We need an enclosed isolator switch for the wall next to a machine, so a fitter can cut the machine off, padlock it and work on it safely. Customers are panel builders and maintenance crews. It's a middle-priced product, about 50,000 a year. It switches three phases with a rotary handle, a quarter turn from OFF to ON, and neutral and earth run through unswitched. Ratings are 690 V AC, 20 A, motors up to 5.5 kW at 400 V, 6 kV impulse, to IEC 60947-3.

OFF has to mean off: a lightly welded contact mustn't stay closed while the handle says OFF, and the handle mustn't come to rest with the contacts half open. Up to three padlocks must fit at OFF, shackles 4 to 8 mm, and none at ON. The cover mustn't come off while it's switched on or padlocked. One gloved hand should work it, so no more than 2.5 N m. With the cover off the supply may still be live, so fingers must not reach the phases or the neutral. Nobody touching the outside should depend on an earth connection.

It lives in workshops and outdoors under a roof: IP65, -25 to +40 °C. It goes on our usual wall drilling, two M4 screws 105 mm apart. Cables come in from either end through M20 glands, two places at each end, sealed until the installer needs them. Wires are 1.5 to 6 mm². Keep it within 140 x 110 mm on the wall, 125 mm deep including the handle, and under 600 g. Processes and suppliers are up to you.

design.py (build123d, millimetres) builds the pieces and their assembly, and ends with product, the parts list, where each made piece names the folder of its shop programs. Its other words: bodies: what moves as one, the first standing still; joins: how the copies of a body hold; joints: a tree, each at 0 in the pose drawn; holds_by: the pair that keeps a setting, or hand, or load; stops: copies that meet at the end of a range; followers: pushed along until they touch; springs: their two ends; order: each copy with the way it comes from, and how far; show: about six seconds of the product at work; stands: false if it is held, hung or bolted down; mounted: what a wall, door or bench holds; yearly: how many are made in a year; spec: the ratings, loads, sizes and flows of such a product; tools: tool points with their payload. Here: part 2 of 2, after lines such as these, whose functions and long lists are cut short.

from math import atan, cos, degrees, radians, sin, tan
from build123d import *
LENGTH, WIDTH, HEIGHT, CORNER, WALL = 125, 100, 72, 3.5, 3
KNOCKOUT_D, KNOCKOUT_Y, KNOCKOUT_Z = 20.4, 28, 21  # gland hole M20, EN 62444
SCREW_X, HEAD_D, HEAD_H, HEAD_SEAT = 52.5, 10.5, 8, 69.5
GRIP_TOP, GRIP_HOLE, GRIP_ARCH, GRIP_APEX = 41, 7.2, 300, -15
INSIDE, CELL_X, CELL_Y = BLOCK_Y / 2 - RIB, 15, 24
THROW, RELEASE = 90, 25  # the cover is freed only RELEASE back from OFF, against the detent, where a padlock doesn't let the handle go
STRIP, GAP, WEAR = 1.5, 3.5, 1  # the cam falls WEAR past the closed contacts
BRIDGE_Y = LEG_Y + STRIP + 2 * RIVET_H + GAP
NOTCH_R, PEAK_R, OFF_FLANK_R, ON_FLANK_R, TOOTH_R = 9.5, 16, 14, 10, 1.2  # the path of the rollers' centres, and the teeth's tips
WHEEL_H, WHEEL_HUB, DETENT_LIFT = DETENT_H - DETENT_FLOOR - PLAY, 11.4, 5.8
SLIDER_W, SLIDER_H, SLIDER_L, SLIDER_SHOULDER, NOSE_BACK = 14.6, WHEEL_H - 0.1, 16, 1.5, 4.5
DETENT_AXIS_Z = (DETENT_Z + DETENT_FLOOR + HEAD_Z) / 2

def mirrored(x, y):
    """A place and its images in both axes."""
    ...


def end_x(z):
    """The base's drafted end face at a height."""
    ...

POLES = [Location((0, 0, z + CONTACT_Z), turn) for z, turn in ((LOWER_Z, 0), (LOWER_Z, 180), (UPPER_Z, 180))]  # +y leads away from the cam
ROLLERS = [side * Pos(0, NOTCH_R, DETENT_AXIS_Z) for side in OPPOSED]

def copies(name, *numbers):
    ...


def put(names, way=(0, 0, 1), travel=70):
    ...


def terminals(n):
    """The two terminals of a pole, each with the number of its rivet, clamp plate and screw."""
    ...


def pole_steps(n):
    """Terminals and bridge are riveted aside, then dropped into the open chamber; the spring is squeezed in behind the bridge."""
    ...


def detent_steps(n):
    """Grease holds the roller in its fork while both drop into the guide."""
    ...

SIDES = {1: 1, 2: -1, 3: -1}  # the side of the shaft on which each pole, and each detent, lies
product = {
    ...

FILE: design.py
    "bodies": {
        "box": ["Base-1"],
        # the coupling turns the shaft by a loose keyed socket, and lifts off it with the cover
        "rotor": ["Handle-1", "One-way screw-1", "Coupling-1", "Shaft-1", "Shaft clip-1", "Detent wheel-1", "Cam-1", "Cam-2"],
        # the spring presses the bridge into the follower's fork; at ON the follower is free by WEAR
        **{f"pole {n}": [f"Follower-{n}", f"Bridge-{n}", *copies("Contact rivet", 2 * n + 5, 2 * n + 6), *copies("Contact facing", 2 * n + 5, 2 * n + 6)] for n in SIDES},
        **{f"detent {n}": [f"Detent slider-{n}"] for n in (1, 2)},
        **{f"roller {n}": [f"Detent roller-{n}"] for n in (1, 2)},
    },
    "joins": [
        *[[gasket, "Cover-1", "glue"] for gasket in ("Cover gasket-1", "Collar gasket-1")],  # gaskets and disc have adhesive backs
        ["Legend disc-1", "Collar-1", "glue"],
        *[[f"Contact rivet-{k}", terminal, "stake"] for n in SIDES for terminal, k in terminals(n)],
        *[[f"Contact rivet-{k + 6}", f"Bridge-{n}", "stake"] for n in SIDES for _, k in terminals(n)],
        *[[f"Contact facing-{k}", f"Contact rivet-{k}", "weld"] for k in range(1, 13)],
    ],
    "joints": [
        # both rollers hold the handle, at OFF and at ON only; from elsewhere they throw it into a notch
        {"name": "handle", "type": "hinge", "on": "box", "moves": "rotor", "at": [0, 0, HEIGHT], "axis": [0, 0, -1], "range": [-RELEASE, THROW], "holds_by": ["Detent roller-1", "Detent wheel-1"]},
        *[{"name": f"contact {n}", "type": "slide", "on": "box", "moves": f"pole {n}", "at": list((pole * Pos(Y=BRIDGE_Y)).position), "axis": [0, -SIDES[n], 0], "range": [0, GAP]} for n, pole in zip(SIDES, POLES)],
        *[{"name": f"slider {n}", "type": "slide", "on": "box", "moves": f"detent {n}", "at": list(at.position), "axis": [0, SIDES[n], 0], "range": [0, DETENT_LIFT]} for n, at in zip(SIDES, ROLLERS)],
        *[{"name": f"rolling {n}", "type": "hinge", "on": f"detent {n}", "moves": f"roller {n}", "at": list(at.position), "axis": [0, 0, 1]} for n, at in zip(SIDES, ROLLERS)],
    ],
    "stops": [
        *[{"joint": "handle", "at": at, "between": ["Detent wheel-1", "Head plate-1"]} for at in (-RELEASE, THROW)],
        *[{"joint": f"contact {n}", "at": GAP, "between": copies("Contact facing", 2 * n + 6, 2 * n)} for n in SIDES],
    ],
    "followers": [
        *[{"joint": f"contact {n}", "between": [f"Follower-{n}", f"Cam-{(n + 1) // 2}"], "toward": 1} for n in SIDES],
        *[{"joint": f"slider {n}", "between": [f"Detent roller-{n}", "Detent wheel-1"], "toward": -1} for n in (1, 2)],
    ],
    "springs": [
        *[{"copy": f"Contact spring-{n}", "from": [f"pole {n}", list((pole * Pos(Y=BRIDGE_Y + STRIP)).position)], "to": ["box", list((pole * Pos(Y=INSIDE)).position)]} for n, pole in zip(SIDES, POLES)],
        *[{"copy": f"Detent spring-{n}", "from": [f"detent {n}", [0, SIDES[n] * (NOTCH_R + NOSE_BACK), DETENT_AXIS_Z]], "to": ["box", [0, SIDES[n] * INSIDE, DETENT_AXIS_Z]]} for n in (1, 2)],
    ],
    "order": [
        {"put": ["Base-1"]},
        put(["Earth block-1", "Neutral block-1"]),
        put(copies("Link screw", 1, 2, 3, 4)),  # left slack: they tighten on the installer's wires
        put("Neutral shroud-1"),
        put(copies("Block screw", 1, 2)),
        {"group": "switch", "steps": [
            {"put": ["Rear plate-1"]}, put("Shaft-1"), put("Shaft clip-1", (0, -1, 0), 40),
            put("Lower chamber-1"), put("Cam-1"), *pole_steps(1), *pole_steps(2),
            put("Upper chamber-1"), put("Cam-2"), *pole_steps(3),
            put("Detent housing-1"), put("Detent wheel-1"), *detent_steps(1), *detent_steps(2),
            put("Coupling-1"), put("Head plate-1"), put(copies("Tie screw", 1, 2)), put("O-ring-1")]},
        put("@switch"),
        put(copies("Fixing screw", 1, 2)),
        {"group": "cover", "steps": [
            {"put": ["Cover-1"]}, put("Cover gasket-1", (0, 0, -1)), put("Collar gasket-1"), put("Collar-1"),
            put(copies("Fixing screw", 3, 4)), put("Legend disc-1")]},
        put("@cover"),
        put("Handle-1"), put("One-way screw-1"),  # from here on the coupling stays with the cover
        put(copies("Cover screw", 1, 2)),
    ],
    "show": [{"move": {"handle": to}, "seconds": seconds} for to, seconds in ((THROW, 1.5), (THROW, 1.5), (0, 1.5), (0, 1.5))],
    "stands": False,
    "mounted": ["Base-1"],
    "spec": {
        "size": [LENGTH, WIDTH, HEIGHT + GRIP_TOP], "grams": 520,
        # ka is the current borne for one second; the fuse, 25 A at most, lies upstream
        "volts": 690, "amps": 20, "hz": 50, "ka": 0.4, "bil_kv": 6, "watts_lost": 2.4, "ip": 65, "celsius": [-25, 40],
        "mates": [
            # each gland hole is shut until the installer breaks out its knockout
            *[["Base-1", "gland hole M20", [x, y, KNOCKOUT_Z], [x / abs(x), 0, 0]] for x, y in mirrored(end_x(KNOCKOUT_Z), KNOCKOUT_Y)],
            ["Base-1", f"holes {2 * SCREW_X:g}"],
        ],
        # the cover comes off, and goes on, with both screws undone and the handle held back at the release
        "swap": {"pull": [0, 0, 1], "grip": "Cover-1", "release": "Cover screw-1", "live": False, "tools": True},
        "work": [{"drive": "handle", "by": "hand", "out": f"contact {n}", "travel": GAP} for n in SIDES],
        "loads": [{"joint": "handle", "newton_metres": 2.3}],
    },
}
